Visit note: clutch master cylinder for older cars

A parts wholesaler wants a replacement clutch master cylinder with its own fluid reservoir, 30,000 a year. Garages buy it on price, so it must be cheap, but it may not leak.

The car fixes these points, with left and right seen from the driver's seat:
- It mounts on the engine side of the firewall, which is up to 8 mm thick. There is a 30 mm hole and two M8 studs on a 45° line through its centre, 40 mm up to the left and 35 mm down to the right. The pedal end must pass through the hole ready assembled.
- The pedal has a 10 mm wide arm and an 8 mm pin. The pin sits 153 to 160 mm behind the mounting face, depending on the car. The line of push swings 2° each way. The pedal's stop can be set anywhere up to 32 mm of travel.
- The clutch pipe is flared 4.75 mm tube with an M10 x 1 nut (ISO 4038). It arrives on the left, from no fixed direction.
- Room from the mounting face and the hole's centre: 100 mm forward, 115 mm up, 65 mm left. Mass: 1.1 kg at most, dry.

What it must do:
- Deliver 4.5 cm³ a stroke at 40 bar, with no more than 950 N at the pedal pin. Nothing may yield at 60 bar.
- Start to build pressure within 2 mm, and make up for clutch wear by itself.
- With no pressure in the line, push the pedal back with at least 20 N at rest and never more than 60 N.
- Last 500,000 strokes in DOT 3 or 4 fluid, with the seals at -40 to 120 °C and the cabin end at up to 80 °C.
- Hold 30 cm³ of usable fluid, with the level visible from outside. Mechanics lean on reservoirs: allow 150 N sideways at the top.
- Keep engine vibration out of the pedal. If whatever does this fails, the pedal must stay connected under a 200 N pull.

We are a foundry and machine shop for brake parts. Our drills and seat cutters are all ground to 118°.

## Design

**Bore and stroke**

Two limits squeeze the bore. At 40 bar, 950 N allows about 237 mm² of piston, before any return spring. At 32 mm of travel, 4.5 cm³ needs at least 141 mm². A 1/2 inch bore has 127 mm² and would need 35.5 mm of travel. A 3/4 inch bore has 285 mm² and would need 1,140 N. I take 5/8 inch, 15.87 mm: 198 mm², so 791 N from the fluid. A 28 mm stroke sweeps 5.5 cm³ and leaves some of the pedal's travel unused.

**Feeding a bore that lies half in the cabin**

The simplest inlet is a side hole that the piston's cup sweeps past. With a straight feed, the tank then stands over the cup's rest position. With a 62 mm cap, the tank's axis can come no nearer to the firewall than 31 mm. Add 28 mm of stroke and 32 mm of compressed spring, and the bore reaches 91 mm before it has an end wall or room for the piston's nose. Only 9 mm of the 100 is left for both, and the cup's lip would drag over a hole's edge at every stroke.

I use a centre valve instead. The tank feeds a 3 mm port in the bore's floor, 54 mm ahead of the mounting face. A rubber seal on a thin stem stands 1.2 mm off that floor at rest. As the piston moves, a light spring carries the seal down onto the port; the stem then stands still and the hollow piston slides over it. On return, a sheet-steel retainer on the piston's nose catches the stem's small head and reopens the port, so the line can top itself up. The working bore can now start behind the firewall, and the tank stands 59 mm ahead of it.

The valve spring presses with about 0.5 N when shut. Over the seal's 5.6 mm bead that is 0.5/24.6 = 0.02 MPa, so 0.2 bar of suction refills the bore during bleeding.

**Return spring**

It must give 20 N at rest and stay under 60 N, so it has to be long and soft. Wire of 1.3 mm, 15 mm outside, with 17 active coils gives 0.67 N/mm. From 102 mm free it is fitted at 60.1 mm (28 N) and ends at 32.1 mm (47 N). Twenty wire thicknesses make 26 mm solid, so 6 mm remain. The stress runs from about 500 to 840 MPa, which is high for unpeened wire. A glass-filled nylon cage on the bore's floor seats both springs, and its end toward the piston is the last stop at 28 mm. The pedal's own stop has to be set just short of that.

**Body**

Aluminium would be lighter, but its bore would need a hard coating. Grey iron can be honed and run bare, and the mass limit has room for it. At this volume I sand cast it solid, parted through the bore's axis, with drafted walls and 1.5 mm of stock on the machined faces. Nose, pilot, mounting face, bore and valve seat are turned in one chucking, so they stay true to each other. The pilot is 29.8 mm across and 10 mm long, enough for the 8 mm firewall.

The outlet is drilled 5.5 mm above the axis, so air leaves near the bore's crown. Since the pipe comes from no fixed direction, a union turns about a hollow bolt, with a copper washer on each face.

**Rod and the vibration problem**

The rod has an 11.8 mm ball between the piston and a stop washer with a 10 mm hole. A bought circlip holds the washer. At full stroke the ball's centre is 32.6 mm from the washer's far face, and the 7.2 mm shank has 1.4 mm a side: 2.4° of swing. The M8 thread screws into a sleeve behind a lock nut, which sets the length.

For the vibration I consider rubber bushes round the pedal pin. A 14 mm bush in two 2.5 mm arms carries 838/(14 x 5) = 12 MPa, too much for soft rubber. A bonded disc between the sleeve's flange and an end plate, 24 mm across and 3.5 mm thick, carries 838/452 = 1.9 MPa. Wide and thin also keeps the rod from kinking at the rubber; I estimate that it would kink at about 2.2 kN, still to be tested. A tongue on the sleeve stands in a rubber-lined socket of the plate and meets steel after about 11°, so the lock nut's torque does not tear the bond. A pressed cover stands clear of the sleeve and catches its flange if the bond lets go.

The rod, sleeve, end plate and hollow bolts are cold headed; the clevis comes off a progressive die and is welded to the plate. The piston is turned from aluminium bar and anodised. The cups, valve seal, boot, diaphragm and cap are compression moulded in EPDM, which suits brake fluid.

**Tank**

Natural polypropylene shows the level through its wall, and two moulded ledges mark lowest and highest. A bolt straight onto the plastic floor would lose its load as the floor creeps. A steel bush therefore takes the bolt's load through its neck, and its flange pinches the floor by only 0.04 mm. An O-ring under the floor seals, and a peg stops the tank turning. A folding diaphragm under the cap keeps most damp air off the fluid. A 10 mm slit in its raised middle, cut with a blade after moulding, is closed at rest and opens under slight suction, so that air can follow the fluid down.

**Order of assembly**

1. Weld clevis to end plate and plate them; mould the rubber between plate and sleeve; slip on the cover, stake it and roll its rim.
2. Fit the cups to the piston, then build up seal, stem, springs, cage and retainer. Push in the retainer's tab behind the piston's nose.
3. Slide this unit into the wetted bore, valve first. Add rod, stop washer, circlip and boot.
4. Run on the lock nut and the damper, set the length and jam the nut.
5. Bolt on the union, then the tank. Test for leaks, valve closure and return, then fit diaphragm, cap and the pipe port's dust plug.

**Check against the brief**

- Delivery: met. (28 - 1.2) x 198 mm² = 5.3 cm³.
- Push at 40 bar: 791 + 47 = 838 N before friction, which leaves 112 N for the cups' drag; to be tested.
- 60 bar without yielding: not met by the clevis in the softest strip; the rest to be tested. The rod then carries 1,234 N. The clevis's bends see about 110 MPa (617 N an arm, 2.55 mm lever, 16 x 2.5 mm section, plus direct load), against about 140 MPa for the softest strip. Their tight radius adds half to the bending at the inner face, about 157 MPa in all, so the clevis needs stronger or thicker strip.
- Pressure within 2 mm: met at nominal sizes, 1.2 mm at the piston and 1.5 mm at the pedal with the pin's 0.3 mm of play. The port is open at rest, so wear is made up. The 0.5 mm left has to cover the tolerances from circlip groove to valve seal, a chain still to be worked out.
- Return force: the spring gives 28 to 47 N, less the valve spring's 0.65 N at rest, so there the cups' drag may take up to 7 N; to be tested.
- 500,000 strokes, and the temperatures: to be tested. The spring's stress, the seals and the rubber's bond are the doubts. The wire's grade has to be chosen and its fatigue limit checked first. The retainer is unhardened, but its keyhole only holds back 0.65 N in service.
- Firewall: met. The pilot is 29.8 mm, as at 30 mm it would have no nominal clearance in the hole. The stud holes are 9 mm for M8. The cover is 29 mm across and the boot about 29.5 mm once stretched on, so both pass the 30 mm hole, the boot only just.
- Pedal: met. The pin can be set from 151.5 to 161.5 mm, with 8.5 mm of thread engaged at the longest. The clevis gap is 11.5 mm, the pin holes 8.3 mm and the swing 2.4°.
- Pipe: met, with an M10 x 1 thread and the 115° seat that the standard asks. At our usual 118° the seat would be 3° off and the flare would have to bed in, so the tool that cuts this seat is ground to 115° and kept apart from the others. As assembled, the port points back at the firewall with its mouth 18 mm away, which is tight for a nut and a bend. The fitter may have to slacken the bolt, swing the union down and tighten it again on new copper washers. So the union has to be shipped turned down, with two spare washers; neither is in the model yet.
- Room: met. 90 mm forward, 102 mm up, 57 mm left.
- Mass: met, 0.95 kg.
- Usable fluid: met with the cap and diaphragm off, as in bleeding. About 37 cm³ lies between the tank bolt's open head and the upper mark (a cone 33 mm high, radius 15.8 to 21.8 mm). What lies below the head cannot drain. Only 23 cm³ lies between the two marks; to hold 30 there, the lower one has to drop from 28 to 20 mm above the tank's foot. With cap and diaphragm on, the diaphragm alone could not follow the level down: 30 cm³ is an average drop of 20 mm over its 44 mm width, and its fold is only 12 mm deep. The slit lets air in instead, so the same 37 cm³ can drain once it opens. It has to open at under 0.4 kPa, the head of the 41 mm of fluid from the bolt's head down to the bore's axis: to be tested. It also lets in some damp air and has to be tested for splashes.
- 150 N on the tank: to be tested. It puts 9 N·m into the plastic floor, whose stress over the pedestal's 18 mm width has to be worked out before that, hot as well as cold.
- Vibration: to be tested.
- 200 N pull with the bond failed: to be tested, for the clevis's weld above all. The cover's rolled rim sees only about 15 MPa.
- Leaks: to be tested, as in step 5 of the assembly.
- Cost: not costed.

design.py (build123d, millimetres) builds the pieces and their assembly, and ends with product, the parts list, where each made piece names the folder of its shop programs. Its other words: bodies: what moves as one, the first standing still; joins: how the copies of a body hold; joints: a tree, each at 0 in the pose drawn; after: joints that move first; holds_by: the pair that keeps a setting, or hand, or load; loose: taken away before the rest moves; flexible: thin and springy; stops: copies that meet at the end of a range; followers: pushed along until they touch; springs: their two ends; order: each copy with the way it comes from, and how far; show: about six seconds of the product at work; stands: false if it is held, hung or bolted down; mounted: what a wall, door or bench holds; comes_out: pulls right out; bends: pressed aside as the other moves; part_of: the larger machine; yearly: how many are made in a year; spec: the ratings, loads, sizes and flows of such a product; turn: leaves its place by turning.

FILE: design.py
"""Clutch master cylinder, 5/8 inch bore, with a centre valve and a damped clevis."""
from math import cos, degrees, radians, sin, sqrt, tan

from build123d import *


# Places along the bore count from the flange's mounting face, toward the closed end.
BORE, STROKE, VALVE_LIFT = 15.87, 28, 1.2
DRILL_POINT = 118

# Body
BARREL_D, BARREL_END, PILOT_D, PILOT_L = 28, 67, 29.8, 10  # the pilot centres in the firewall's 30 mm hole
FLANGE_T, FLANGE_R, FLANGE_SKEW, EAR_R, EARS, EAR_HOLE = 10, 20, 45, 10, (40, -35), 9  # unequal ears; holes to ISO 273 for two M8 studs
PEDESTAL_W, PEDESTAL_H, PEDESTAL_FOOT, PEDESTAL_TOP, PEDESTAL_R = 19, 28, (45, 80), (46, 75), 4
TANK_X, OUTLET_X, BOSS_D, BOSS_L = 59, 42, 22, 32
STOCK, CAST_DRAFT, BLEND = 1.5, 1.5, 3
MOUTH, NOSE_D, NOSE_END, NOSE_CHAMFER = -44, 25, -29, 1
BOOT_GROOVE_D, BOOT_GROOVE_X, BOOT_GROOVE_W = 22.5, -35, 3
FLOOR, SEAT_D, SEAT_L, PORT_D, PORT_CHAMFER = 54, 15.5, 3, 3, 0.2  # the bore's floor is the valve's seat
OUTLET_Z, FEED_D = 5.5, 4  # the outlet leaves from the bore's crown, so that air bleeds out
RECESS_D, RECESS_L, LEAD_IN, LEAD_IN_ANGLE = 18, 4.9, 2, 15
RING_X, RING_D, RING_T, RING_GROOVE_W = -42, 19, 1, 1.1  # DIN 472 ring for an 18 bore
PORT_THREAD, PORT_PITCH, PORT_TAPPED, PORT_DRILLED = 10, 1, 14, 16  # M10 x 1
RING_W, RING_OFFSET, RING_GAP, RING_EYE_ANGLE, RING_EYE_D = 1.8, 0.4, 5, 32, 2

# Piston, from its back face
PISTON_X, PISTON_D, PISTON_L, PISTON_CHAMFER = -38.5, 15.8, 40.5, 0.4
CUP_GROOVES, CUP_GROOVE_D, CUP_GROOVE_W = (8, 20.5), 10, 5
WAIST_D, WAIST_END, FRONT_LAND, COLLAR_END = 14, 15, 16.5, 27.5
SPIGOT_D, NECK_D, NECK = 10.6, 8.8, (30.5, 35.5)
SOCKET_D, STEM_ROOM_D, STEM_ROOM_L = 12, 4.5, 28.5
CUP_L, CUP_HEEL_D, CUP_HEEL_L, CUP_LIP_D, CUP_LIP_T, CUP_GRIP = 4.5, 15.4, 2, 16.7, 0.9, 0.2

# Centre valve and springs
RETAINER_D, RETAINER_T, RETAINER_FLANGE_D, RETAINER_R = 11.8, 0.5, 15, 1
RETAINER_PLAY = 0.4  # at flange and tab: it seats on the piston's nose alone
TAB_W, TAB_L, TAB_SLOT, TAB_ANGLE = 2.4, 3, 0.7, 15
KEYHOLE_D, KEYHOLE_OFFSET, KEYHOLE_W = 4.2, 1.9, 2.7
STEM_D, STEM_L, STEM_TAIL_D, STEM_TAIL_L, STEM_HEAD_D, STEM_HEAD_L = 2.5, 49.8, 3.8, 1.2, 6.2, 1.5
SEAL_D, SEAL_LIP_D, SEAL_LIP_L, SEAL_BEAD_D, SEAL_BEAD_H = 8.2, 5.3, 0.9, 5.6, 0.4
CAGE_D, CAGE_WALL, CAGE_FLOOR, CAGE_HOLE, CAGE_POCKET_D, CAGE_WINDOW = 11.8, 1.4, 2.4, 4.2, 5.8, 2
FOOT_D, FOOT_W, FOOT_L, FEET = 15.1, 3, 4, 6
GATE_RELIEF = 0.5  # one foot is set back, so that the gate's vestige stays clear of the bore
RETURN_SPRING = dict(wire=1.3, outer=15, active_coils=17, free_length=102)  # 28 to 47 N; the bore guides it
VALVE_SPRING = dict(wire=0.35, outer=5.2, active_coils=12, free_length=23)  # 0.5 N shut: 0.2 bar of suction refills the bore

# Pushrod and boot
ROD_THREAD, ROD_PITCH, ROD_D, ROD_THREAD_L = 8, 1.25, 7.2, 37  # M8, rolled
ROD_TIP, BALL_D = -113, 11.8
ROD_SWING = 4  # at rest; at full stroke the stop washer leaves 2.4
STOP_D, STOP_HOLE, STOP_T = 17.8, 10, 1.5
NUT_X, NUT_AF, NUT_T = -99.5, 12, 5  # JIS B 1181, small series
BOOT_X, BOOT_D, BOOT_L, BOOT_R = -48, 29, 18, 5.5
BOOT_WALL, BOOT_GRIP, BOOT_STRETCH, BREATHER_D = 2, 0.4, 0.6, 1.5  # stretched on, it stays under the pilot's size

# Damper and clevis
SLEEVE_D, SLEEVE_L = 15, 26
SLEEVE_FLANGE_D, SLEEVE_FLANGE_T, SLEEVE_TAPPED, SLEEVE_DRILLED, ADJUSTMENT = 25, 6.5, 20.5, 22.5, 5
ISOLATOR_D, ISOLATOR_L = 24, 3.5  # 70 Shore A; wide and thin, so that the rod doesn't kink here under load
PLATE_D, PLATE_T, PLATE_RIM_T = 26.6, 8, 3
KEY_W, KEY_T, KEY_R, KEY_ENGAGED = 13, 7, 1, 3  # the sleeve's tongue takes the lock nut's torque into the plate
KEY_LINING, KEY_CUSHION = 1, 2  # rubber beside and under the tongue
COVER_D, COVER_L, COVER_T, COVER_R, COVER_HOLE, COVER_RIM_D = 29, 21.5, 1, 3.5, 18, 25
STAKES, STAKE_R, STAKE_DEPTH = 4, 1.4, 0.8
CLEVIS_T, CLEVIS_GAP, CLEVIS_W, CLEVIS_L, CLEVIS_R, CLEVIS_CORNER = 2.5, 11.5, 16, 26.5, 1.3, 2.5
PIN_Z, PIN_HOLE = 19.5, 8.3  # for an ISO 2341 clevis pin, 8 mm
LUG_W, LUG_START, LUG_REACH = 5, 0.5, 4  # the lug's leg is as long as the bending die needs

# Outlet union and hollow bolts
UNION_T, UNION_W, UNION_BLOCK, UNION_CHAMFER, UNION_TILT, STUB_D, STUB_END, STUB_CHAMFER = 16, 18, 20, 2, 16, 15, 25, 0.5
UNION_HOLE, GALLERY_D, GALLERY_W = 10.2, 12.5, 5
PIPE_TAPPED, PIPE_DRILLED, PIPE_PASSAGE, PIPE_SEAT = 8, 10, 3.3, 115  # ISO 4038 port, M10 x 1, for flared 4.75 tube; its seat has a cutter of its own
WASHER_D, WASHER_HOLE, WASHER_T = 16, 10.2, 1  # DIN 7603 A
BOLT_AF, BOLT_HEAD, BOLT_FILLET = 17, 7, 0.4
BOLT_SHANK, BOLT_ENGAGED, BOLT_THREAD_L, BOLT_PASSAGE, BOLT_CROSS_HOLE = 9.35, 12, 15, 4, 3
PLUG_FLANGE_D, PLUG_WALL = 17, 1
PLUG_D, PLUG_TIP_D, PLUG_L = 9.4, 8.6, 7  # the hollow taper wedges in the crests of the pipe thread, 9 across

# Reservoir
TANK_FOOT_D, TANK_D, TANK_H, TANK_FOOT_R = 31, 50, 61.5, 3.5
TANK_WALL, TANK_NECK, TANK_RIM_D, TANK_RIM_T, TANK_FLOOR = 2, 10, 56.6, 1.5, 3.5
TANK_HOLE, PEG_X, PEG_D, PEG_L = 12.7, 11, 3.8, 3  # the peg keeps the tank from turning
LEVELS, LEVEL_STEP, LEVEL_ANGLE = (28, 46), 0.5, 40  # lowest and highest fill
O_RING_D, O_RING_CORD, GLAND_D, GLAND_H = 12.5, 1.8, 17.3, 1.3  # ISO 3601 O-ring, squeezed between floor and pedestal
BUSH_D, BUSH_T, BUSH_PINCH = 25, 2.5, 0.04  # its flange clamps the tank's floor, and its neck takes the bolt's load
CAP_D, CAP_H, CAP_STEP, KNOB_D, KNOB_H, KNOB_R = 62, 7, 1, 27, 8.5, 1.5
BUTTON_D, BUTTON_RISE, BUTTON_GROOVE_W, BUTTON_GROOVE_H = 12, 0.8, 1.6, 0.7
CAP_WALL, CAP_BEAD, CAP_BEAD_LAND = 2, 1.4, 0.5  # 80 Shore A; a thumb peels it off
VENTS, VENT_W, VENT_H = 2, 1.5, 0.6  # air comes in from under the skirt
DIAPHRAGM_RIM_T, DIAPHRAGM_T, DIAPHRAGM_D, DIAPHRAGM_H, DIAPHRAGM_FOLD = 1.2, 1, 44, 12, 5  # 40 Shore A
SLIT_L, SLIT_W = 10, 0.1  # a blade's cut, closed at rest; drawn just open
RIM_BEAD_D, RIM_BEAD_W, RIM_BEAD_H, RIM_SQUEEZE = 53, 1, 0.6, 0.4  # the diaphragm seals by this narrow bead
DRAFT = 1

# Places that follow from the sizes
AXIS_Z = EAR_R - min(EARS) * cos(radians(FLANGE_SKEW))
EAR_PLACES = [(ear * sin(radians(FLANGE_SKEW)), ear * cos(radians(FLANGE_SKEW))) for ear in EARS]
STOP_X = RING_X + RING_T
BALL_X = STOP_X + STOP_T + sqrt(BALL_D**2 - STOP_HOLE**2) / 2
SOCKET_TIP = BALL_X - PISTON_X + BALL_D / 2
RETAINER_X = PISTON_X + COLLAR_END + RETAINER_PLAY
RETAINER_L = PISTON_X + PISTON_L + RETAINER_T - RETAINER_X
TAB_ROOT = PISTON_X + NECK[1] - RETAINER_PLAY - TAB_L - RETAINER_X
STEM_X = PISTON_X + PISTON_L - STEM_TAIL_L
SEAL_X = STEM_X + STEM_L - STEM_HEAD_L
SEAL_L = FLOOR - VALVE_LIFT - SEAL_X
CAGE_X = RETAINER_X + RETAINER_L + STROKE
CAGE_L = FLOOR - CAGE_X
RETURN_SPRING_X, VALVE_SPRING_X = RETAINER_X + RETAINER_T, CAGE_X + CAGE_WALL
RETURN_SPRING["fitted_length"] = FLOOR - FOOT_L - RETURN_SPRING_X
VALVE_SPRING["fitted_length"] = SEAL_X - VALVE_SPRING_X
SLEEVE_X = NUT_X - SLEEVE_L
PLATE_X = SLEEVE_X - ISOLATOR_L - PLATE_T
UNION_Y = BOSS_L + WASHER_T + UNION_T / 2
BUSH_L = TANK_FLOOR - BUSH_PINCH + BUSH_T
UNION_BOLT_L, TANK_BOLT_L = (round(grip + BOLT_ENGAGED) for grip in (UNION_T + 2 * WASHER_T, BUSH_L))
DIAPHRAGM_Z = PEDESTAL_H + TANK_H + RIM_BEAD_H - RIM_SQUEEZE
CAP_Z = DIAPHRAGM_Z + DIAPHRAGM_RIM_T + CAP_WALL
OUTLET_MOUTH = Location((OUTLET_X, BOSS_L, OUTLET_Z), (-90, 0, 0))

UP = (Align.CENTER, Align.CENTER, Align.MIN)
DOWN = (Align.CENTER, Align.CENTER, Align.MAX)
ALONG_BORE = Plane((0, 0, 0), x_dir=(0, 1, 0), z_dir=(0, 0, -1))  # sketches in (radius, x)


def outline(*corners, plane=Plane.XZ):
    """A closed sketch through corners (u, v); a third number rounds that corner."""
    with BuildSketch(plane) as sketch:
        Polygon(*[corner[:2] for corner in corners], align=None)
        for u, v, radius in (corner for corner in corners if len(corner) == 3):
            fillet(sketch.vertices().sort_by_distance((u, v))[0], radius)
    return sketch.sketch


def lean(length, angle=DRAFT):
    return length * tan(radians(angle))


def point(d, angle=DRILL_POINT):
    """The length of a drill's point."""
    return d / 2 / tan(radians(angle / 2))


def drilled(d, depth, angle=DRILL_POINT):
    """The room of a blind hole, down from z = 0."""
    with BuildPart() as hole:
        revolve(outline((0, 0), (d / 2, 0), (d / 2, -depth), (0, -depth - point(d, angle))))
    return hole.part


def tapped(d, pitch, thread_l, depth, angle=DRILL_POINT):
    """The room of a blind tapped hole, down from z = 0."""
    with BuildPart() as hole:
        add(drilled(round(d - pitch, 1), depth, angle))
        Cylinder(d / 2, thread_l, align=DOWN)
    return hole.part


def drafted(start, end, height, plane=Plane.XZ):
    """A wall's section, from start to end at z = +-height, and wider at the parting."""
    taper = lean(height)
    return outline((start, height), (start - taper, 0), (start, -height), (end, -height), (end + taper, 0), (end, height), plane=plane)


def key(play=0):
    """The section of the sleeve's tongue, with play all round."""
    with BuildSketch() as section:
        RectangleRounded(KEY_W + 2 * play, KEY_T + 2 * play, KEY_R + play)
    return section.sketch


def hexagon(across_flats, height, both_ends=False):
    """A bolt's head or a nut on z = 0, its corners chamfered at 30 degrees."""
    flat, corner = across_flats / 2, across_flats / sqrt(3)
    drop = lean(corner - flat + 0.5, 30)
    foot = [(flat - 0.3, 0), (corner + 0.2, drop)] if both_ends else [(corner + 0.2, 0)]
    with BuildPart() as head:
        with BuildSketch():
            RegularPolygon(corner, 6)
        extrude(amount=height)
        revolve(outline((0, 0), *foot, (corner + 0.2, height - drop), (flat - 0.3, height), (0, height)), mode=Mode.INTERSECT)
    return head.part


def make_casting():
    """The body as cast, parted on z = 0, with stock on the faces that are machined."""
    r, pilot, crown = BARREL_D / 2, PILOT_D / 2 + STOCK, lean(BARREL_D / 2, 2 * CAST_DRAFT)
    top_w = PEDESTAL_W - 2 * lean(PEDESTAL_H, DRAFT)
    with BuildPart() as pedestal:
        for z, (start, end), width in ((0, PEDESTAL_FOOT, PEDESTAL_W), (PEDESTAL_H + STOCK, PEDESTAL_TOP, top_w)):
            with BuildSketch(Plane.XY.offset(z)), Locations(((start + end) / 2, 0)):
                RectangleRounded(end - start, width, PEDESTAL_R)
        loft(ruled=True)
        start, end = PEDESTAL_FOOT
        revolve(outline((0, start), (PEDESTAL_W / 2, start, PEDESTAL_R), (PEDESTAL_W / 2, end, PEDESTAL_R), (0, end), plane=ALONG_BORE), -Axis.X, 180)
    with BuildPart() as boss:
        with BuildSketch(Plane.XZ):
            Circle(BOSS_D / 2 + lean(OUTLET_Z, CAST_DRAFT))
            with Locations((0, OUTLET_Z)):
                Circle(BOSS_D / 2)
            section = make_hull()
        extrude(amount=-BOSS_L - 2 * STOCK)
        revolve(split(Plane.XZ * section, Plane.YZ, mode=Mode.PRIVATE), -Axis.Z, 180)
        extrude(drafted(-BOSS_D, BOSS_L + STOCK, BOSS_D, Plane.YZ), BOSS_D, both=True, mode=Mode.INTERSECT)
    with BuildPart() as casting:
        with BuildSketch(Plane.YZ):
            Circle(FLANGE_R)
            with Locations(*EAR_PLACES):
                Circle(EAR_R)
            make_hull()
        extrude(amount=2 * FLANGE_T, both=True)
        extrude(drafted(-STOCK, FLANGE_T, max(EARS)), max(EARS), both=True, mode=Mode.INTERSECT)
        fillet([edge for edge in casting.edges() if edge.bounding_box().min.X > FLANGE_T / 2 and abs(edge.center().Z) > 0.1], BLEND / 2)
        revolve(outline((0, MOUTH - STOCK - crown), (r, MOUTH - STOCK), (r, -PILOT_L), (pilot, -PILOT_L + crown), (pilot, 0), (r, 0),
                        (r, BARREL_END, BLEND / 2), (0, BARREL_END + crown), plane=ALONG_BORE.rotated((-90, 0, 0))), Axis.X)
        fillet(casting.edges(Select.NEW), BLEND)
        with Locations((OUTLET_X, 0)):
            add(boss.part)
        fillet(casting.edges(Select.NEW), BLEND)
        add(pedestal.part)
        fillet(casting.edges(Select.NEW), BLEND / 2)
    return casting.part


def make_body():
    clear, nose, pilot, chamfer_l = max(EARS) + 2 * EAR_R, NOSE_D / 2, PILOT_D / 2, NOSE_CHAMFER
    groove, groove_end, ring_end = BOOT_GROOVE_D / 2, BOOT_GROOVE_X + BOOT_GROOVE_W, RING_X + RING_GROOVE_W
    recess, shoulder = RECESS_D / 2, MOUTH + RECESS_L
    with BuildPart() as body:
        add(make_casting())
        # Nose, boot groove, pilot and mounting face
        revolve(outline((0, MOUTH), (nose - chamfer_l, MOUTH), (nose, MOUTH + chamfer_l), (nose, BOOT_GROOVE_X), (groove, BOOT_GROOVE_X), (groove, groove_end),
                        (nose, groove_end), (nose, NOSE_END), (pilot - chamfer_l / 2, NOSE_END), (pilot - chamfer_l / 2, -PILOT_L), (pilot, -PILOT_L + chamfer_l / 2),
                        (pilot, 0), (clear, 0), (clear, MOUTH - 2 * STOCK), (0, MOUTH - 2 * STOCK), plane=ALONG_BORE), Axis.X, mode=Mode.SUBTRACT)
        # Ring groove, recess, lead-in for the cups, bore and valve seat
        revolve(outline((0, MOUTH), (recess, MOUTH), (recess, RING_X), (RING_D / 2, RING_X), (RING_D / 2, ring_end), (recess, ring_end), (recess, shoulder),
                        (BORE / 2 + lean(LEAD_IN, LEAD_IN_ANGLE), shoulder), (BORE / 2, shoulder + LEAD_IN), (BORE / 2, FLOOR - SEAT_L), (SEAT_D / 2, FLOOR - SEAT_L),
                        (SEAT_D / 2, FLOOR), (PORT_D / 2 + PORT_CHAMFER, FLOOR), (0, FLOOR + PORT_D / 2 + PORT_CHAMFER), plane=ALONG_BORE), Axis.X, mode=Mode.SUBTRACT)
        with Locations(Location((FLOOR, 0, 0), (0, -90, 0))):
            add(drilled(PORT_D, TANK_X - FLOOR), mode=Mode.SUBTRACT)
        # Tank and outlet ports, each with its passage
        for mouth, depth in ((Location((TANK_X, 0, PEDESTAL_H)), PEDESTAL_H + PORT_D / 2), (OUTLET_MOUTH, BOSS_L)):
            with Locations(mouth):
                Cylinder(BOSS_D, 2 * STOCK, align=UP, mode=Mode.SUBTRACT)
                add(tapped(PORT_THREAD, PORT_PITCH, PORT_TAPPED, PORT_DRILLED), mode=Mode.SUBTRACT)
                add(drilled(FEED_D, depth), mode=Mode.SUBTRACT)
        with Locations((TANK_X + PEG_X, 0, PEDESTAL_H)):
            add(drilled(FEED_D, PEG_L + 1), mode=Mode.SUBTRACT)
        with BuildSketch(Plane.YZ), Locations(*EAR_PLACES):
            Circle(EAR_HOLE / 2)
        extrude(amount=2 * FLANGE_T, mode=Mode.SUBTRACT)
    return body.part


def make_piston():
    r, c = PISTON_D / 2, PISTON_CHAMFER
    with BuildPart() as piston:
        revolve(outline((0, 0), (r - c, 0), (r, c), (r, CUP_GROOVES[0]), (WAIST_D / 2, CUP_GROOVES[0]), (WAIST_D / 2, WAIST_END), (r, FRONT_LAND), (r, CUP_GROOVES[1]),
                        (WAIST_D / 2, CUP_GROOVES[1]), (WAIST_D / 2, COLLAR_END - c), (WAIST_D / 2 - c, COLLAR_END), (SPIGOT_D / 2, COLLAR_END),
                        (SPIGOT_D / 2, PISTON_L - RETAINER_R), (SPIGOT_D / 2 - RETAINER_R, PISTON_L), (0, PISTON_L)))
        for d, start, end in [(CUP_GROOVE_D, z, z + CUP_GROOVE_W) for z in CUP_GROOVES] + [(NECK_D, *NECK)]:
            revolve(outline((d / 2, start), (PISTON_D, start), (PISTON_D, end), (d / 2, end)), mode=Mode.SUBTRACT)
        with Locations((0, 0, PISTON_L)):
            add(drilled(STEM_ROOM_D, STEM_ROOM_L), mode=Mode.SUBTRACT)
        with Locations((0, 0, SOCKET_TIP - SOCKET_D / 2)):
            Sphere(SOCKET_D / 2, mode=Mode.SUBTRACT)
            Cylinder(SOCKET_D / 2, SOCKET_TIP, align=DOWN, mode=Mode.SUBTRACT)
    return piston.part


def make_cup():
    inner, heel, lip = CUP_GROOVE_D / 2, CUP_HEEL_D / 2, CUP_LIP_D / 2
    with BuildPart() as cup:
        revolve(outline((inner - CUP_GRIP / 2, 0), (heel, 0), (heel + CUP_GRIP / 2, CUP_HEEL_L), (lip, CUP_L), (lip - CUP_LIP_T, CUP_L), (heel - CUP_LIP_T, CUP_HEEL_L, 0.3),
                        (inner + CUP_LIP_T, CUP_HEEL_L, 0.3), (inner + CUP_LIP_T - CUP_GRIP, CUP_L), (inner - CUP_GRIP, CUP_L)))
    return cup.part


def make_retainer(tab_angle=TAB_ANGLE):
    outer, t, r = RETAINER_D / 2, RETAINER_T, RETAINER_R
    with BuildPart() as retainer:
        revolve(outline((0, RETAINER_L), (outer, RETAINER_L, r + t), (outer, t, t), (RETAINER_FLANGE_D / 2, t), (RETAINER_FLANGE_D / 2, 0),
                        (outer - t, 0, 2 * t), (outer - t, RETAINER_L - t, r), (0, RETAINER_L - t)))
        with BuildSketch(Plane.XY.offset(RETAINER_L)):
            SlotCenterPoint((0, KEYHOLE_OFFSET / 2), (0, 0), KEYHOLE_W)
            with Locations((0, KEYHOLE_OFFSET)):
                Circle(KEYHOLE_D / 2)
        extrude(amount=-t, mode=Mode.SUBTRACT)
        # The tab is pushed in behind the piston's nose
        with Locations((outer - t / 2, 0, TAB_ROOT)):
            Box(4 * t, TAB_W + 2 * TAB_SLOT, TAB_L + TAB_SLOT, align=UP, mode=Mode.SUBTRACT)
        with Locations(Location((outer - 0.6 * t, 0, TAB_ROOT), (0, -tab_angle, 0))), Locations((0, 0, -t / 2)):
            Box(t, TAB_W, TAB_L + t / 2, align=UP)
    return retainer.part


def make_valve_stem():
    with BuildPart() as stem:
        Cylinder(STEM_D / 2, STEM_L, align=UP)
        Cylinder(STEM_TAIL_D / 2, STEM_TAIL_L, align=UP)
        with Locations((0, 0, STEM_L)):
            Cylinder(STEM_HEAD_D / 2, STEM_HEAD_L, align=DOWN)
    return stem.part

def make_valve_seal():
    r, bead, face = SEAL_D / 2, SEAL_BEAD_D / 2, SEAL_L - SEAL_BEAD_H
    with BuildPart() as seal:
        revolve(outline((0, STEM_HEAD_L), (STEM_HEAD_D / 2, STEM_HEAD_L), (STEM_HEAD_D / 2, 0), (SEAL_LIP_D / 2, 0), (SEAL_LIP_D / 2, -SEAL_LIP_L),
                        (r, -SEAL_LIP_L, 0.5), (r, face, 0.5), (bead + 2 * SEAL_BEAD_H, face), (bead + SEAL_BEAD_H, SEAL_L), (bead - SEAL_BEAD_H, SEAL_L),
                        (bead - 2 * SEAL_BEAD_H, face), (0, face)))
    return seal.part

def make_valve_cage():
    r, wall, rim, seat = CAGE_D / 2, CAGE_WALL, CAGE_L - CAGE_WINDOW, CAGE_L - FOOT_L
    with BuildPart() as cage:
        with BuildSketch(Plane.XY.offset(seat)):
            with PolarLocations((FOOT_D / 2 + r - wall) / 2, FEET):
                Rectangle(FOOT_D / 2 - r + wall, FOOT_W)
            with Locations((FOOT_D / 2, 0)):
                Rectangle(2 * GATE_RELIEF, 2 * FOOT_W, mode=Mode.SUBTRACT)
        extrude(amount=FOOT_L, taper=DRAFT)
        revolve(outline((CAGE_HOLE / 2, 0), (r - lean(seat), 0, 0.5), (r, seat), (r - lean(rim - seat), rim), (r - wall, rim), (r - wall - lean(rim), CAGE_FLOOR, 0.5),
                        (CAGE_POCKET_D / 2, CAGE_FLOOR), (CAGE_POCKET_D / 2, wall, 0.3), (CAGE_HOLE / 2, wall)))
    return cage.part


def make_spring(spring):
    with BuildPart() as coil:
        Cylinder(spring["outer"] / 2, spring["fitted_length"], align=UP)
        Hole(spring["outer"] / 2 - spring["wire"])
    return coil.part


def make_return_spring():
    return make_spring(RETURN_SPRING)


def make_valve_spring():
    return make_spring(VALVE_SPRING)


def make_pushrod():
    with BuildPart() as rod:
        Sphere(BALL_D / 2)
        Cylinder(ROD_D / 2, BALL_X - ROD_TIP, align=DOWN)
        with Locations((0, 0, ROD_TIP - BALL_X)):
            Cylinder(ROD_THREAD / 2, ROD_THREAD_L, align=UP)
    return rod.part


def make_ring(d, hole, thickness):
    with BuildPart() as ring:
        Cylinder(d / 2, thickness, align=UP)
        if hole:
            Hole(hole / 2)
    return ring.part


def make_stop_washer():
    return make_ring(STOP_D, STOP_HOLE, STOP_T)


def make_end_plate():
    with BuildPart() as plate:
        revolve(outline((0, 0), (PLATE_D / 2, 0), (PLATE_D / 2, PLATE_RIM_T), (SLEEVE_FLANGE_D / 2, PLATE_RIM_T), (SLEEVE_FLANGE_D / 2, PLATE_T, 0.5), (0, PLATE_T)))
        extrude(Plane.XY.offset(PLATE_T) * key(KEY_LINING), -KEY_ENGAGED - KEY_CUSHION, mode=Mode.SUBTRACT)
    return plate.part


def make_crush_washer():
    return make_ring(WASHER_D, WASHER_HOLE, WASHER_T)


def make_snap_ring():
    with BuildPart() as ring:
        with BuildSketch():
            Circle(RING_D / 2)
            with Locations((RING_OFFSET, 0)):
                Circle(RING_D / 2 - RING_W, mode=Mode.SUBTRACT)
            with PolarLocations(RING_D / 2 - RING_W - RING_OFFSET, 2, -RING_EYE_ANGLE, 2 * RING_EYE_ANGLE, endpoint=True):
                Circle(RING_W)
                Circle(RING_EYE_D / 2, mode=Mode.SUBTRACT)
            with Locations((RING_D / 2, 0)):
                Rectangle(RING_D / 2, RING_GAP, mode=Mode.SUBTRACT)
        extrude(amount=RING_T)
    return ring.part


def make_lock_nut():
    with BuildPart() as nut:
        add(hexagon(NUT_AF, NUT_T, both_ends=True))
        Hole(ROD_THREAD / 2)
    return nut.part


def make_boot():
    r, seat, bead, lip = BOOT_D / 2, (NOSE_D - BOOT_STRETCH) / 2, BOOT_GROOVE_X - BOOT_X, (ROD_D - BOOT_GRIP) / 2
    groove = (BOOT_GROOVE_D - BOOT_STRETCH) / 2
    with BuildPart() as boot:
        revolve(outline((lip, 0), (r, 0, BOOT_R), (r, BOOT_L, 0.8), (seat, BOOT_L), (seat, bead + BOOT_GROOVE_W), (groove, bead + BOOT_GROOVE_W, 1),
                        (groove, bead, 0.5), (seat, bead), (seat, BOOT_WALL, BOOT_R / 2), (ROD_D, BOOT_WALL), (lip, BOOT_WALL / 2)))
        with Locations((ROD_D + BREATHER_D / 2, 0)):
            Hole(BREATHER_D / 2, BOOT_WALL)
    return boot.part


def make_sleeve():
    r, flange = SLEEVE_D / 2, SLEEVE_FLANGE_D / 2
    with BuildPart() as sleeve:
        revolve(outline((0, 0), (flange, 0, 0.5), (flange, SLEEVE_FLANGE_T, 0.5), (r, SLEEVE_FLANGE_T, 0.8), (r, SLEEVE_L, 1), (0, SLEEVE_L)))
        extrude(key(), -ISOLATOR_L - KEY_ENGAGED)
        with Locations((0, 0, SLEEVE_L)):
            add(tapped(ROD_THREAD, ROD_PITCH, SLEEVE_TAPPED, SLEEVE_DRILLED), mode=Mode.SUBTRACT)
    return sleeve.part


def make_isolator():
    with BuildPart() as isolator:
        Cylinder(ISOLATOR_D / 2, ISOLATOR_L, align=UP)
        extrude(key(KEY_LINING), -KEY_ENGAGED - KEY_CUSHION)
        extrude(Plane.XY.offset(-KEY_ENGAGED) * key(), ISOLATOR_L + KEY_ENGAGED, mode=Mode.SUBTRACT)
    return isolator.part


def make_damper_cover():
    r, t, play = COVER_D / 2, COVER_T, (COVER_D - PLATE_D) / 2 - COVER_T
    with BuildPart() as cover:
        revolve(outline((COVER_HOLE / 2, COVER_L), (r, COVER_L, COVER_R), (r, 0, 1.5 * t), (COVER_RIM_D / 2, 0), (COVER_RIM_D / 2, t), (r - t, t),
                        (r - t, COVER_L - t, COVER_R - t), (COVER_HOLE / 2, COVER_L - t)))
        # Stakes hold the end plate against the rolled rim
        with Locations((0, 0, t + PLATE_RIM_T + STAKE_R - play)):
            with PolarLocations(r - t - STAKE_DEPTH, STAKES):
                Cone(STAKE_R - STAKE_DEPTH, STAKE_R + 0.1, STAKE_DEPTH + 0.1, rotation=(0, 90, 0), align=UP)
            with PolarLocations(r + STAKE_R - STAKE_DEPTH, STAKES):
                Sphere(STAKE_R, mode=Mode.SUBTRACT)
    return cover.part


def make_clevis():
    inner, t, r = CLEVIS_GAP / 2, CLEVIS_T, CLEVIS_R
    outer, lug_z = inner + t, CLEVIS_L + LUG_START + r
    with BuildPart() as clevis:
        extrude(outline((-outer, CLEVIS_L), (-outer, 0, r + t), (outer, 0, r + t), (outer, CLEVIS_L), (inner, CLEVIS_L), (inner, t, r), (-inner, t, r),
                        (-inner, CLEVIS_L), plane=Plane.YZ), CLEVIS_W / 2, both=True)
        fillet(clevis.edges().filter_by(Axis.Y).group_by(Axis.Z)[-1], CLEVIS_CORNER)
        extrude(outline((-inner, CLEVIS_L), (-inner, lug_z + t, r + t), (-outer - LUG_REACH, lug_z + t), (-outer - LUG_REACH, lug_z), (-outer, lug_z, r),
                        (-outer, CLEVIS_L), plane=Plane.YZ), LUG_W / 2, both=True)
        fillet(clevis.edges().filter_by(Axis.Z).group_by(Axis.Y)[0], t / 2)
        with Locations(Plane.XZ), Locations((0, PIN_Z)):
            Hole(PIN_HOLE / 2)
    return clevis.part


def make_union():
    """The bolt passes along Z; the pipe enters along X."""
    half, corner = UNION_BLOCK / 2, sqrt(UNION_W**2 + UNION_T**2) / 2
    with BuildPart() as union:
        with Locations(((half - STUB_END) / 2, 0)):
            Box(STUB_END + half, UNION_W, UNION_T)
        revolve(outline((0, -STUB_END), (STUB_D / 2 - STUB_CHAMFER, -STUB_END), (STUB_D / 2, STUB_CHAMFER - STUB_END), (STUB_D / 2, -half), (corner - UNION_CHAMFER, -half),
                        (corner + 1, 1 + UNION_CHAMFER - half), (corner + 1, half), (0, half), plane=ALONG_BORE), Axis.X, mode=Mode.INTERSECT)
        Hole(UNION_HOLE / 2)
        Cylinder(GALLERY_D / 2, GALLERY_W, mode=Mode.SUBTRACT)
        with Locations(Location((-STUB_END, 0, 0), (0, -90, 0))):
            add(tapped(PORT_THREAD, PORT_PITCH, PIPE_TAPPED, PIPE_DRILLED, PIPE_SEAT), mode=Mode.SUBTRACT)
            Cylinder(PIPE_PASSAGE / 2, STUB_END, align=DOWN, mode=Mode.SUBTRACT)
    return union.part


def make_bolt(length):
    with BuildPart() as bolt:
        add(hexagon(BOLT_AF, BOLT_HEAD))
        Cylinder(BOLT_SHANK / 2, length, align=DOWN)
        fillet(bolt.edges().filter_by(GeomType.CIRCLE).filter_by_position(Axis.Z, 0, 0), BOLT_FILLET)
        with Locations((0, 0, -length)):
            Cylinder(PORT_THREAD / 2, BOLT_THREAD_L, align=UP)
    return bolt.part


def make_union_bolt():
    cross = WASHER_T + UNION_T / 2
    with BuildPart() as bolt:
        add(make_bolt(UNION_BOLT_L))
        with Locations(Location((0, 0, -UNION_BOLT_L), (180, 0, 0))):
            add(drilled(BOLT_PASSAGE, UNION_BOLT_L - cross + BOLT_CROSS_HOLE), mode=Mode.SUBTRACT)
        with Locations(Plane.YZ), Locations((0, -cross)):
            Hole(BOLT_CROSS_HOLE / 2)
    return bolt.part


def make_tank_bolt():
    with BuildPart() as bolt:
        add(make_bolt(TANK_BOLT_L))
        Hole(BOLT_PASSAGE / 2)
    return bolt.part


def make_dust_plug():
    r, tip, wall = PLUG_D / 2, PLUG_TIP_D / 2, PLUG_WALL
    with BuildPart() as plug:
        revolve(outline((0, -PLUG_L), (tip, -PLUG_L, wall), (r, 0, 0.3), (PLUG_FLANGE_D / 2, 0), (PLUG_FLANGE_D / 2, wall), (r - wall, wall),
                        (tip - wall, wall - PLUG_L, wall / 2), (0, wall - PLUG_L)))
    return plug.part


def make_o_ring():
    with BuildPart() as ring:
        Torus((O_RING_D + O_RING_CORD) / 2, O_RING_CORD / 2)
    return ring.part


def make_tank_bush():
    with BuildPart() as bush:
        revolve(outline((0, 0), (O_RING_D / 2, 0), (O_RING_D / 2, BUSH_L - BUSH_T), (BUSH_D / 2, BUSH_L - BUSH_T, 0.5), (BUSH_D / 2, BUSH_L, 0.5), (0, BUSH_L)))
        Hole(UNION_HOLE / 2)
    return bush.part


def make_tank():
    foot, r, wall, neck, rim = TANK_FOOT_D / 2, TANK_D / 2, TANK_WALL, TANK_H - TANK_NECK, TANK_H - TANK_RIM_T
    shoulder, hole, gland = r - lean(TANK_NECK), TANK_HOLE / 2, GLAND_D / 2
    flare = (shoulder - foot) / neck
    with BuildPart() as tank:
        revolve(outline((hole, GLAND_H), (gland, GLAND_H, 0.3), (gland, 0), (foot, 0, TANK_FOOT_R), (shoulder, neck, 20), (r, rim, 0.5), (TANK_RIM_D / 2, rim),
                        (TANK_RIM_D / 2, TANK_H, 0.6), (r - wall, TANK_H, 0.5), (shoulder - wall, neck, 20), (foot - wall + flare * TANK_FLOOR, TANK_FLOOR, wall / 2), (hole, TANK_FLOOR)))
        with Locations((PEG_X, 0, wall / 2)):
            Cone(PEG_D / 2 - lean(PEG_L, 2 * DRAFT), PEG_D / 2, PEG_L + wall / 2, align=DOWN)
        # Each fill mark is a ledge that runs out upward in the wall
        for z in LEVELS:
            face, run = foot + flare * z, 2 * LEVEL_STEP / flare
            mark = outline((face - LEVEL_STEP, z), (face + LEVEL_STEP, z), (face + LEVEL_STEP + lean(run), z + run))
            revolve(mark.rotate(Axis.Z, -LEVEL_ANGLE / 2), revolution_arc=LEVEL_ANGLE)
    return tank.part


def make_diaphragm():
    r, t, fold, depth = DIAPHRAGM_D / 2, DIAPHRAGM_T, DIAPHRAGM_FOLD, DIAPHRAGM_H
    wall, trough, crest, bead = r - fold / 2, r - 1.5 * fold, r - 2 * fold, RIM_BEAD_D / 2
    with BuildPart() as diaphragm:
        revolve(outline((TANK_RIM_D / 2, 0), (TANK_RIM_D / 2, DIAPHRAGM_RIM_T), (r - t, DIAPHRAGM_RIM_T, 1), (wall - t, t - depth, 1), (trough + t, t - depth, 1),
                        (crest + t, t - fold, 2), (0, t - fold), (0, -fold), (crest, -fold, 1), (trough, -depth, 2), (wall, -depth, 2), (r, 0, 0.5)))
        revolve(outline((bead - RIM_BEAD_W, 0), (bead - RIM_BEAD_W / 2, -RIM_BEAD_H), (bead + RIM_BEAD_W / 2, -RIM_BEAD_H), (bead + RIM_BEAD_W, 0)))
        # Air follows the fluid down through a slit in the raised middle
        with Locations((0, 0, t / 2 - fold)):
            Box(SLIT_L, SLIT_W, 3 * t, mode=Mode.SUBTRACT)
    return diaphragm.part


def make_cap():
    """The origin lies in the top face of the brim."""
    r, knob, wall, button = CAP_D / 2, KNOB_D / 2, CAP_WALL, BUTTON_D / 2
    skirt, bead = TANK_RIM_D / 2, TANK_RIM_D / 2 - CAP_BEAD
    catch = PEDESTAL_H + TANK_H - TANK_RIM_T - CAP_Z
    groove, groove_z, taper = button + BUTTON_GROOVE_W, KNOB_H - BUTTON_GROOVE_H, lean(KNOB_H, 2 * DRAFT)
    with BuildPart() as cap:
        revolve(outline((0, groove_z), (groove, groove_z, 0.3), (groove, KNOB_H), (knob - taper, KNOB_H - CAP_STEP, KNOB_R), (knob, 0, 0.8), (r - CAP_STEP - 0.2, 0, 0.6),
                        (r - CAP_STEP, -CAP_STEP), (r - lean(CAP_H), -CAP_STEP, 0.6), (r, -CAP_H), (skirt, -CAP_H), (bead, catch - CAP_BEAD_LAND), (bead, catch),
                        (skirt, catch), (skirt, -wall), (knob - wall, -wall, wall), (knob - wall - taper, groove_z - wall, 0.8), (0, groove_z - wall / 2)))
        with BuildSketch(Plane.XZ):
            with BuildLine():
                Polyline((0, KNOB_H + BUTTON_RISE), (0, groove_z), (button, groove_z), (button, KNOB_H))
                TangentArc((0, KNOB_H + BUTTON_RISE), (button, KNOB_H), tangent=(1, 0))
            make_face()
        revolve()
        # The vents run up inside the skirt, and inward over the diaphragm's rim
        with Locations((0, 0, VENT_H - wall)), PolarLocations(skirt + VENT_H, VENTS):
            Box(skirt - DIAPHRAGM_D / 2 + wall, VENT_W, CAP_H, align=(Align.MAX, Align.CENTER, Align.MAX), mode=Mode.SUBTRACT)
    return cap.part


def on_bore(x):
    """A round piece on the bore's axis, its Z toward the closed end."""
    return Location((x, 0, AXIS_Z), (0, 90, 0))


def on_outlet(y):
    return Location((OUTLET_X, y, AXIS_Z + OUTLET_Z), (-90, 0, -UNION_TILT))


def on_pedestal(z):
    return Location((TANK_X, 0, AXIS_Z + z))


PIPE_PORT = on_outlet(UNION_Y) * Location((-STUB_END, 0, 0), (0, -90, 0))

if __name__ == "__main__":
    cup, washer = make_cup(), make_crush_washer()
    assembly = Compound(children=[
        Location((0, 0, AXIS_Z)) * make_body(),  # Body-1
        on_bore(PISTON_X) * make_piston(),  # Piston-1
        *[on_bore(PISTON_X + z) * cup for z in CUP_GROOVES],  # Cup
        on_bore(RETAINER_X) * make_retainer(),  # Retainer-1
        on_bore(RETURN_SPRING_X) * make_return_spring(),  # Return spring-1
        on_bore(STEM_X) * make_valve_stem(),  # Valve stem-1
        on_bore(SEAL_X) * make_valve_seal(),  # Valve seal-1
        on_bore(VALVE_SPRING_X) * make_valve_spring(),  # Valve spring-1
        on_bore(CAGE_X) * make_valve_cage(),  # Valve cage-1
        on_bore(BALL_X) * make_pushrod(),  # Pushrod-1
        on_bore(STOP_X) * make_stop_washer(),  # Stop washer-1
        on_bore(RING_X) * make_snap_ring(),  # Snap ring-1
        on_bore(BOOT_X) * make_boot(),  # Boot-1
        on_bore(NUT_X) * make_lock_nut(),  # Lock nut-1
        on_bore(SLEEVE_X) * make_sleeve(),  # Sleeve-1
        on_bore(PLATE_X + PLATE_T) * make_isolator(),  # Isolator-1
        on_bore(PLATE_X) * make_end_plate(),  # End plate-1
        on_bore(PLATE_X - COVER_T) * make_damper_cover(),  # Damper cover-1
        Location((PLATE_X, 0, AXIS_Z), (0, -90, 0)) * make_clevis(),  # Clevis-1
        on_outlet(UNION_Y) * make_union(),  # Union-1
        on_outlet(UNION_Y + UNION_T / 2 + WASHER_T) * make_union_bolt(),  # Union bolt-1
        *[on_outlet(y) * washer for y in (BOSS_L, UNION_Y + UNION_T / 2)],  # Crush washer
        PIPE_PORT * make_dust_plug(),  # Dust plug-1
        on_pedestal(PEDESTAL_H + GLAND_H / 2) * make_o_ring(),  # O-ring-1
        on_pedestal(PEDESTAL_H) * make_tank_bush(),  # Tank bush-1
        on_pedestal(PEDESTAL_H) * make_tank(),  # Tank-1
        on_pedestal(PEDESTAL_H + BUSH_L) * make_tank_bolt(),  # Tank bolt-1
        on_pedestal(DIAPHRAGM_Z) * make_diaphragm(),  # Diaphragm-1
        on_pedestal(CAP_Z) * make_cap(),  # Cap-1
    ])


def at(x, y=0, z=0):
    return [x, y, AXIS_Z + z]


def made(folder, material, finish, **more):
    return {"folder": folder, "material": material, "finish": finish, **more}


def thread(male, d, pitch, start, end):
    return {"male": male, "d": d, "pitch": pitch, "from": start, "to": end}


def put(copy, way=None, travel=None):
    return {"put": [copy], "from": way, "travel": travel} if way else {"put": [copy]}


PEDAL, FRONT, SIDE, ABOVE, BELOW = [-1, 0, 0], [1, 0, 0], [0, 1, 0], [0, 0, 1], [0, 0, -1]
PIPE_WAY = [-cos(radians(UNION_TILT)), 0, -sin(radians(UNION_TILT))]
YELLOW_ZINC, RUBBER = "#cfc084 zinc steel", "black rubber"
RATED_BAR, ROD_FORCE, HAND_FORCE = 40, 790, 150
SHORTEST, UNSCREWED, NUT_RUN = (360 * mm / ROD_PITCH for mm in (ADJUSTMENT, ROD_TIP - NUT_X, ROD_TIP + ROD_THREAD_L - NUT_X - NUT_T))

product = {
    "name": "Clutch master cylinder",
    "yearly": 30000,
    "part_of": "car's hydraulic clutch",
    "stands": False,
    "mounted": ["Body-1"],

    "pieces": {
        "Body": made("body", "cast iron", "#10141e paint", threads=[
            thread(False, PORT_THREAD, PORT_PITCH, [TANK_X, 0, PEDESTAL_H], [TANK_X, 0, PEDESTAL_H - PORT_TAPPED]),
            thread(False, PORT_THREAD, PORT_PITCH, [OUTLET_X, BOSS_L, OUTLET_Z], [OUTLET_X, BOSS_L - PORT_TAPPED, OUTLET_Z])]),
        "Piston": made("piston", "aluminium 6061-T6", "aluminium"),
        "Cup": made("cup", "rubber EPDM", RUBBER),
        "Retainer": made("retainer", "steel DC01", "steel", set=True),
        "Return spring": made("return_spring", "spring steel", "steel"),
        "Valve stem": made("valve_stem", "cold-heading steel C10C", "steel"),
        "Valve seal": made("valve_seal", "rubber EPDM", RUBBER),
        "Valve spring": made("valve_spring", "spring steel", "steel"),
        "Valve cage": made("valve_cage", "PA6-GF30", "#d8d2bc plastic"),
        "Pushrod": made("pushrod", "bolt steel 23MnB4", YELLOW_ZINC, threads=[
            thread(True, ROD_THREAD, ROD_PITCH, [0, 0, ROD_TIP - BALL_X], [0, 0, ROD_TIP - BALL_X + ROD_THREAD_L])]),
        "Stop washer": made("stop_washer", "structural steel S355", "zinc steel"),
        "Snap ring": {"bought": "internal circlip DIN 472 18 x 1", "material": "spring steel", "finish": "blackened steel", "flexible": True},
        "Boot": made("boot", "rubber EPDM", RUBBER),

        "Lock nut": {"bought": "hexagon nut JIS B 1181 M8, 12 across flats, 5 high", "material": "steel", "finish": "zinc steel", "threads": [
            thread(False, ROD_THREAD, ROD_PITCH, [0, 0, 0], [0, 0, NUT_T])]},
        "Sleeve": made("sleeve", "cold-heading steel C10C", YELLOW_ZINC, threads=[
            thread(False, ROD_THREAD, ROD_PITCH, [0, 0, SLEEVE_L], [0, 0, SLEEVE_L - SLEEVE_TAPPED])]),
        "Isolator": made("isolator", "rubber NR", RUBBER),
        "End plate": made("end_plate", "cold-heading steel C10C", YELLOW_ZINC),
        "Damper cover": made("damper_cover", "steel DC01", YELLOW_ZINC, set=True),
        "Clevis": made("clevis", "steel DC01", YELLOW_ZINC),
        "Union": made("union", "free-cutting steel 11SMnPb30", YELLOW_ZINC),
        "Union bolt": made("union_bolt", "bolt steel 23MnB4", YELLOW_ZINC, threads=[
            thread(True, PORT_THREAD, PORT_PITCH, [0, 0, -UNION_BOLT_L], [0, 0, BOLT_THREAD_L - UNION_BOLT_L])]),
        "Crush washer": {"bought": "copper sealing washer DIN 7603 A 10 x 16 x 1", "material": "copper", "finish": "copper"},
        "Dust plug": made("dust_plug", "LDPE", "#eef0f2 plastic"),
        "O-ring": {"bought": f"ORING {O_RING_D}x{O_RING_CORD}", "material": "rubber EPDM", "finish": RUBBER},
        "Tank bush": made("tank_bush", "cold-heading steel C10C", YELLOW_ZINC),
        "Tank": made("tank", "PP", "#f1f4f6 plastic"),
        "Tank bolt": made("tank_bolt", "bolt steel 23MnB4", YELLOW_ZINC, threads=[
            thread(True, PORT_THREAD, PORT_PITCH, [0, 0, -TANK_BOLT_L], [0, 0, BOLT_THREAD_L - TANK_BOLT_L])]),
        "Diaphragm": made("diaphragm", "rubber EPDM", RUBBER),
        "Cap": made("cap", "rubber EPDM", RUBBER),
    },
    "bodies": {
        "frame": ["Body-1"],
        "piston": ["Piston-1", "Cup-1", "Cup-2", "Retainer-1"],
        "valve": ["Valve stem-1", "Valve seal-1"],
        "rod": ["Pushrod-1"],
        "nut": ["Lock nut-1"],
        "clevis": ["Sleeve-1", "Isolator-1", "End plate-1", "Damper cover-1", "Clevis-1"],
        "plug": ["Dust plug-1"],
    },
    "joins": [
        ["Clevis-1", "End plate-1", "weld"],  # projection weld; its pips flatten in welding and are left out
        ["Isolator-1", "End plate-1", "overmould"],
        ["Isolator-1", "Sleeve-1", "overmould"],
        ["Damper cover-1", "End plate-1", "stake"],
        ["Retainer-1", "Piston-1", "stake"],  # one tab is bent into the neck
        ["Cup-1", "Piston-1", "snap"],
        ["Cup-2", "Piston-1", "snap"],
        ["Valve seal-1", "Valve stem-1", "snap"],
        ["Snap ring-1", "Body-1", "snap"],
        ["Boot-1", "Body-1", "snap"],
        ["Cap-1", "Tank-1", "snap"],
    ],
    "joints": [
        {"name": "stroke", "type": "slide", "on": "frame", "moves": "piston", "at": at(PISTON_X), "axis": FRONT, "range": [0, STROKE]},
        {"name": "valve", "type": "slide", "on": "frame", "moves": "valve", "at": at(SEAL_X), "axis": FRONT, "range": [0, VALVE_LIFT]},
        {"name": "swing", "type": "ball", "on": "piston", "moves": "rod", "at": at(BALL_X), "axis": FRONT, "range": [-ROD_SWING, ROD_SWING], "holds_by": "hand"},
        {"name": "lock", "type": "screw", "on": "rod", "moves": "nut", "at": at(NUT_X), "axis": FRONT, "pitch": ROD_PITCH, "range": [0, NUT_RUN]},
        # It is set within ADJUSTMENT each way, and unscrews for service; the clevis is held while the nut is jammed
        {"name": "adjust", "type": "screw", "on": "rod", "moves": "clevis", "at": at(NUT_X), "axis": FRONT, "pitch": ROD_PITCH,
         "range": [UNSCREWED, SHORTEST], "comes_out": True, "after": {"lock": NUT_RUN}, "holds_by": ["Lock nut-1", "Sleeve-1"]},
        # The plug is pulled out to fit the pipe
        {"name": "unplug", "type": "slide", "on": "frame", "moves": "plug", "at": list(PIPE_PORT.position), "axis": PIPE_WAY, "range": [0, 2 * PLUG_L], "loose": True},
    ],
    "stops": [
        {"joint": "stroke", "at": 0, "between": ["Pushrod-1", "Stop washer-1"]},
        {"joint": "stroke", "at": STROKE, "between": ["Retainer-1", "Valve cage-1"]},
        {"joint": "valve", "at": VALVE_LIFT, "between": ["Valve seal-1", "Body-1"]},
    ],
    "followers": [{"joint": "valve", "between": ["Valve stem-1", "Retainer-1"], "toward": 1}],
    "bends": [["Boot-1", "Pushrod-1"]],
    "springs": [
        {"copy": "Return spring-1", "from": ["piston", at(RETURN_SPRING_X)], "to": ["frame", at(FLOOR - FOOT_L)]},
        {"copy": "Valve spring-1", "from": ["frame", at(VALVE_SPRING_X)], "to": ["valve", at(SEAL_X)]},
    ],
    "order": [
        # The isolator is moulded in place between plate and sleeve
        {"group": "damper", "steps": [put("End plate-1"), put("Clevis-1", PEDAL, 10), put("Isolator-1", FRONT, 10), put("Sleeve-1", FRONT, 10), put("Damper cover-1", FRONT, 45)]},
        {"group": "piston", "steps": [put("Piston-1"), put("Cup-1", PEDAL, 16), put("Cup-2", FRONT, 22)]},
        {"group": "valve", "steps": [put("Valve stem-1"), put("Valve seal-1", FRONT, 10)]},
        {"group": "piston unit", "steps": [
            put("Retainer-1"), put("Return spring-1", FRONT, 20), put("Valve cage-1", FRONT, 15), put("Valve spring-1", FRONT, 15),
            # The stem goes in aslant through the keyhole, and is then set straight
            {"put": ["@valve"], "turn": {"at": at(SEAL_X), "axis": ABOVE, "angle": -degrees(KEYHOLE_OFFSET / (SEAL_X - STEM_X - STEM_TAIL_L))},
             "path": [[10, -KEYHOLE_OFFSET / 4, 0], [15, -KEYHOLE_OFFSET * 3 / 4, 0], [35, 0, 0]]},
            put("@piston", PEDAL, 20)]},
        {"group": "tank", "steps": [put("Tank-1"), put("Tank bush-1", ABOVE, 65), put("O-ring-1", BELOW, 10)]},
        put("Body-1"), put("@piston unit", PEDAL, 100), put("Pushrod-1", PEDAL, 20), put("Stop washer-1", PEDAL, 80), put("Snap ring-1", PEDAL, 80),
        put("Boot-1", PEDAL, 90), put("Lock nut-1", PEDAL, 25), put("@damper", PEDAL, 20),
        put("Crush washer-1", SIDE, 10), put("Union-1", SIDE, 10), put("Crush washer-2", SIDE, 10), put("Union bolt-1", SIDE, 35), put("Dust plug-1", PIPE_WAY, 10),
        put("@tank", ABOVE, 10), put("Tank bolt-1", ABOVE, 80), put("Diaphragm-1", ABOVE, 20), put("Cap-1", ABOVE, 15),
    ],
    "spec": {
        "size": [260, None, None],
        "grams": 950,
        "mates": [["Union-1", "M10x1"]],
        "loads": [{"in": "Body-1", "bar": RATED_BAR}, {"in": "Union-1", "bar": RATED_BAR}, {"on": "Clevis-1", "newtons": ROD_FORCE, "way": FRONT, "at": at(PLATE_X - PIN_Z)},
                  {"on": "Tank-1", "newtons": HAND_FORCE, "way": SIDE, "at": at(TANK_X, -TANK_D / 2, PEDESTAL_H + TANK_H - TANK_RIM_T)}],
        "work": [{"drive": "stroke", "by": "foot", "out": "valve", "travel": VALVE_LIFT}],
        # The path from the tank to the outlet; only what lies behind the shut valve bears the pressure
        "flows": [{"of": "brake fluid", "bar": RATED_BAR, "in": at(TANK_X, 0, PEDESTAL_H + TANK_H / 3), "out": list((PIPE_PORT * Location((0, 0, -PIPE_TAPPED))).position),
                   "open": {"stroke": 0}, "shut": {"stroke": 2 * VALVE_LIFT}, "bore": 2}],
    },
    "show": [{"move": {"unplug": 2 * PLUG_L}, "seconds": 0.8}, *({"move": {"stroke": x}, "seconds": 1.3} for x in (STROKE, 0, STROKE, 0))],
}
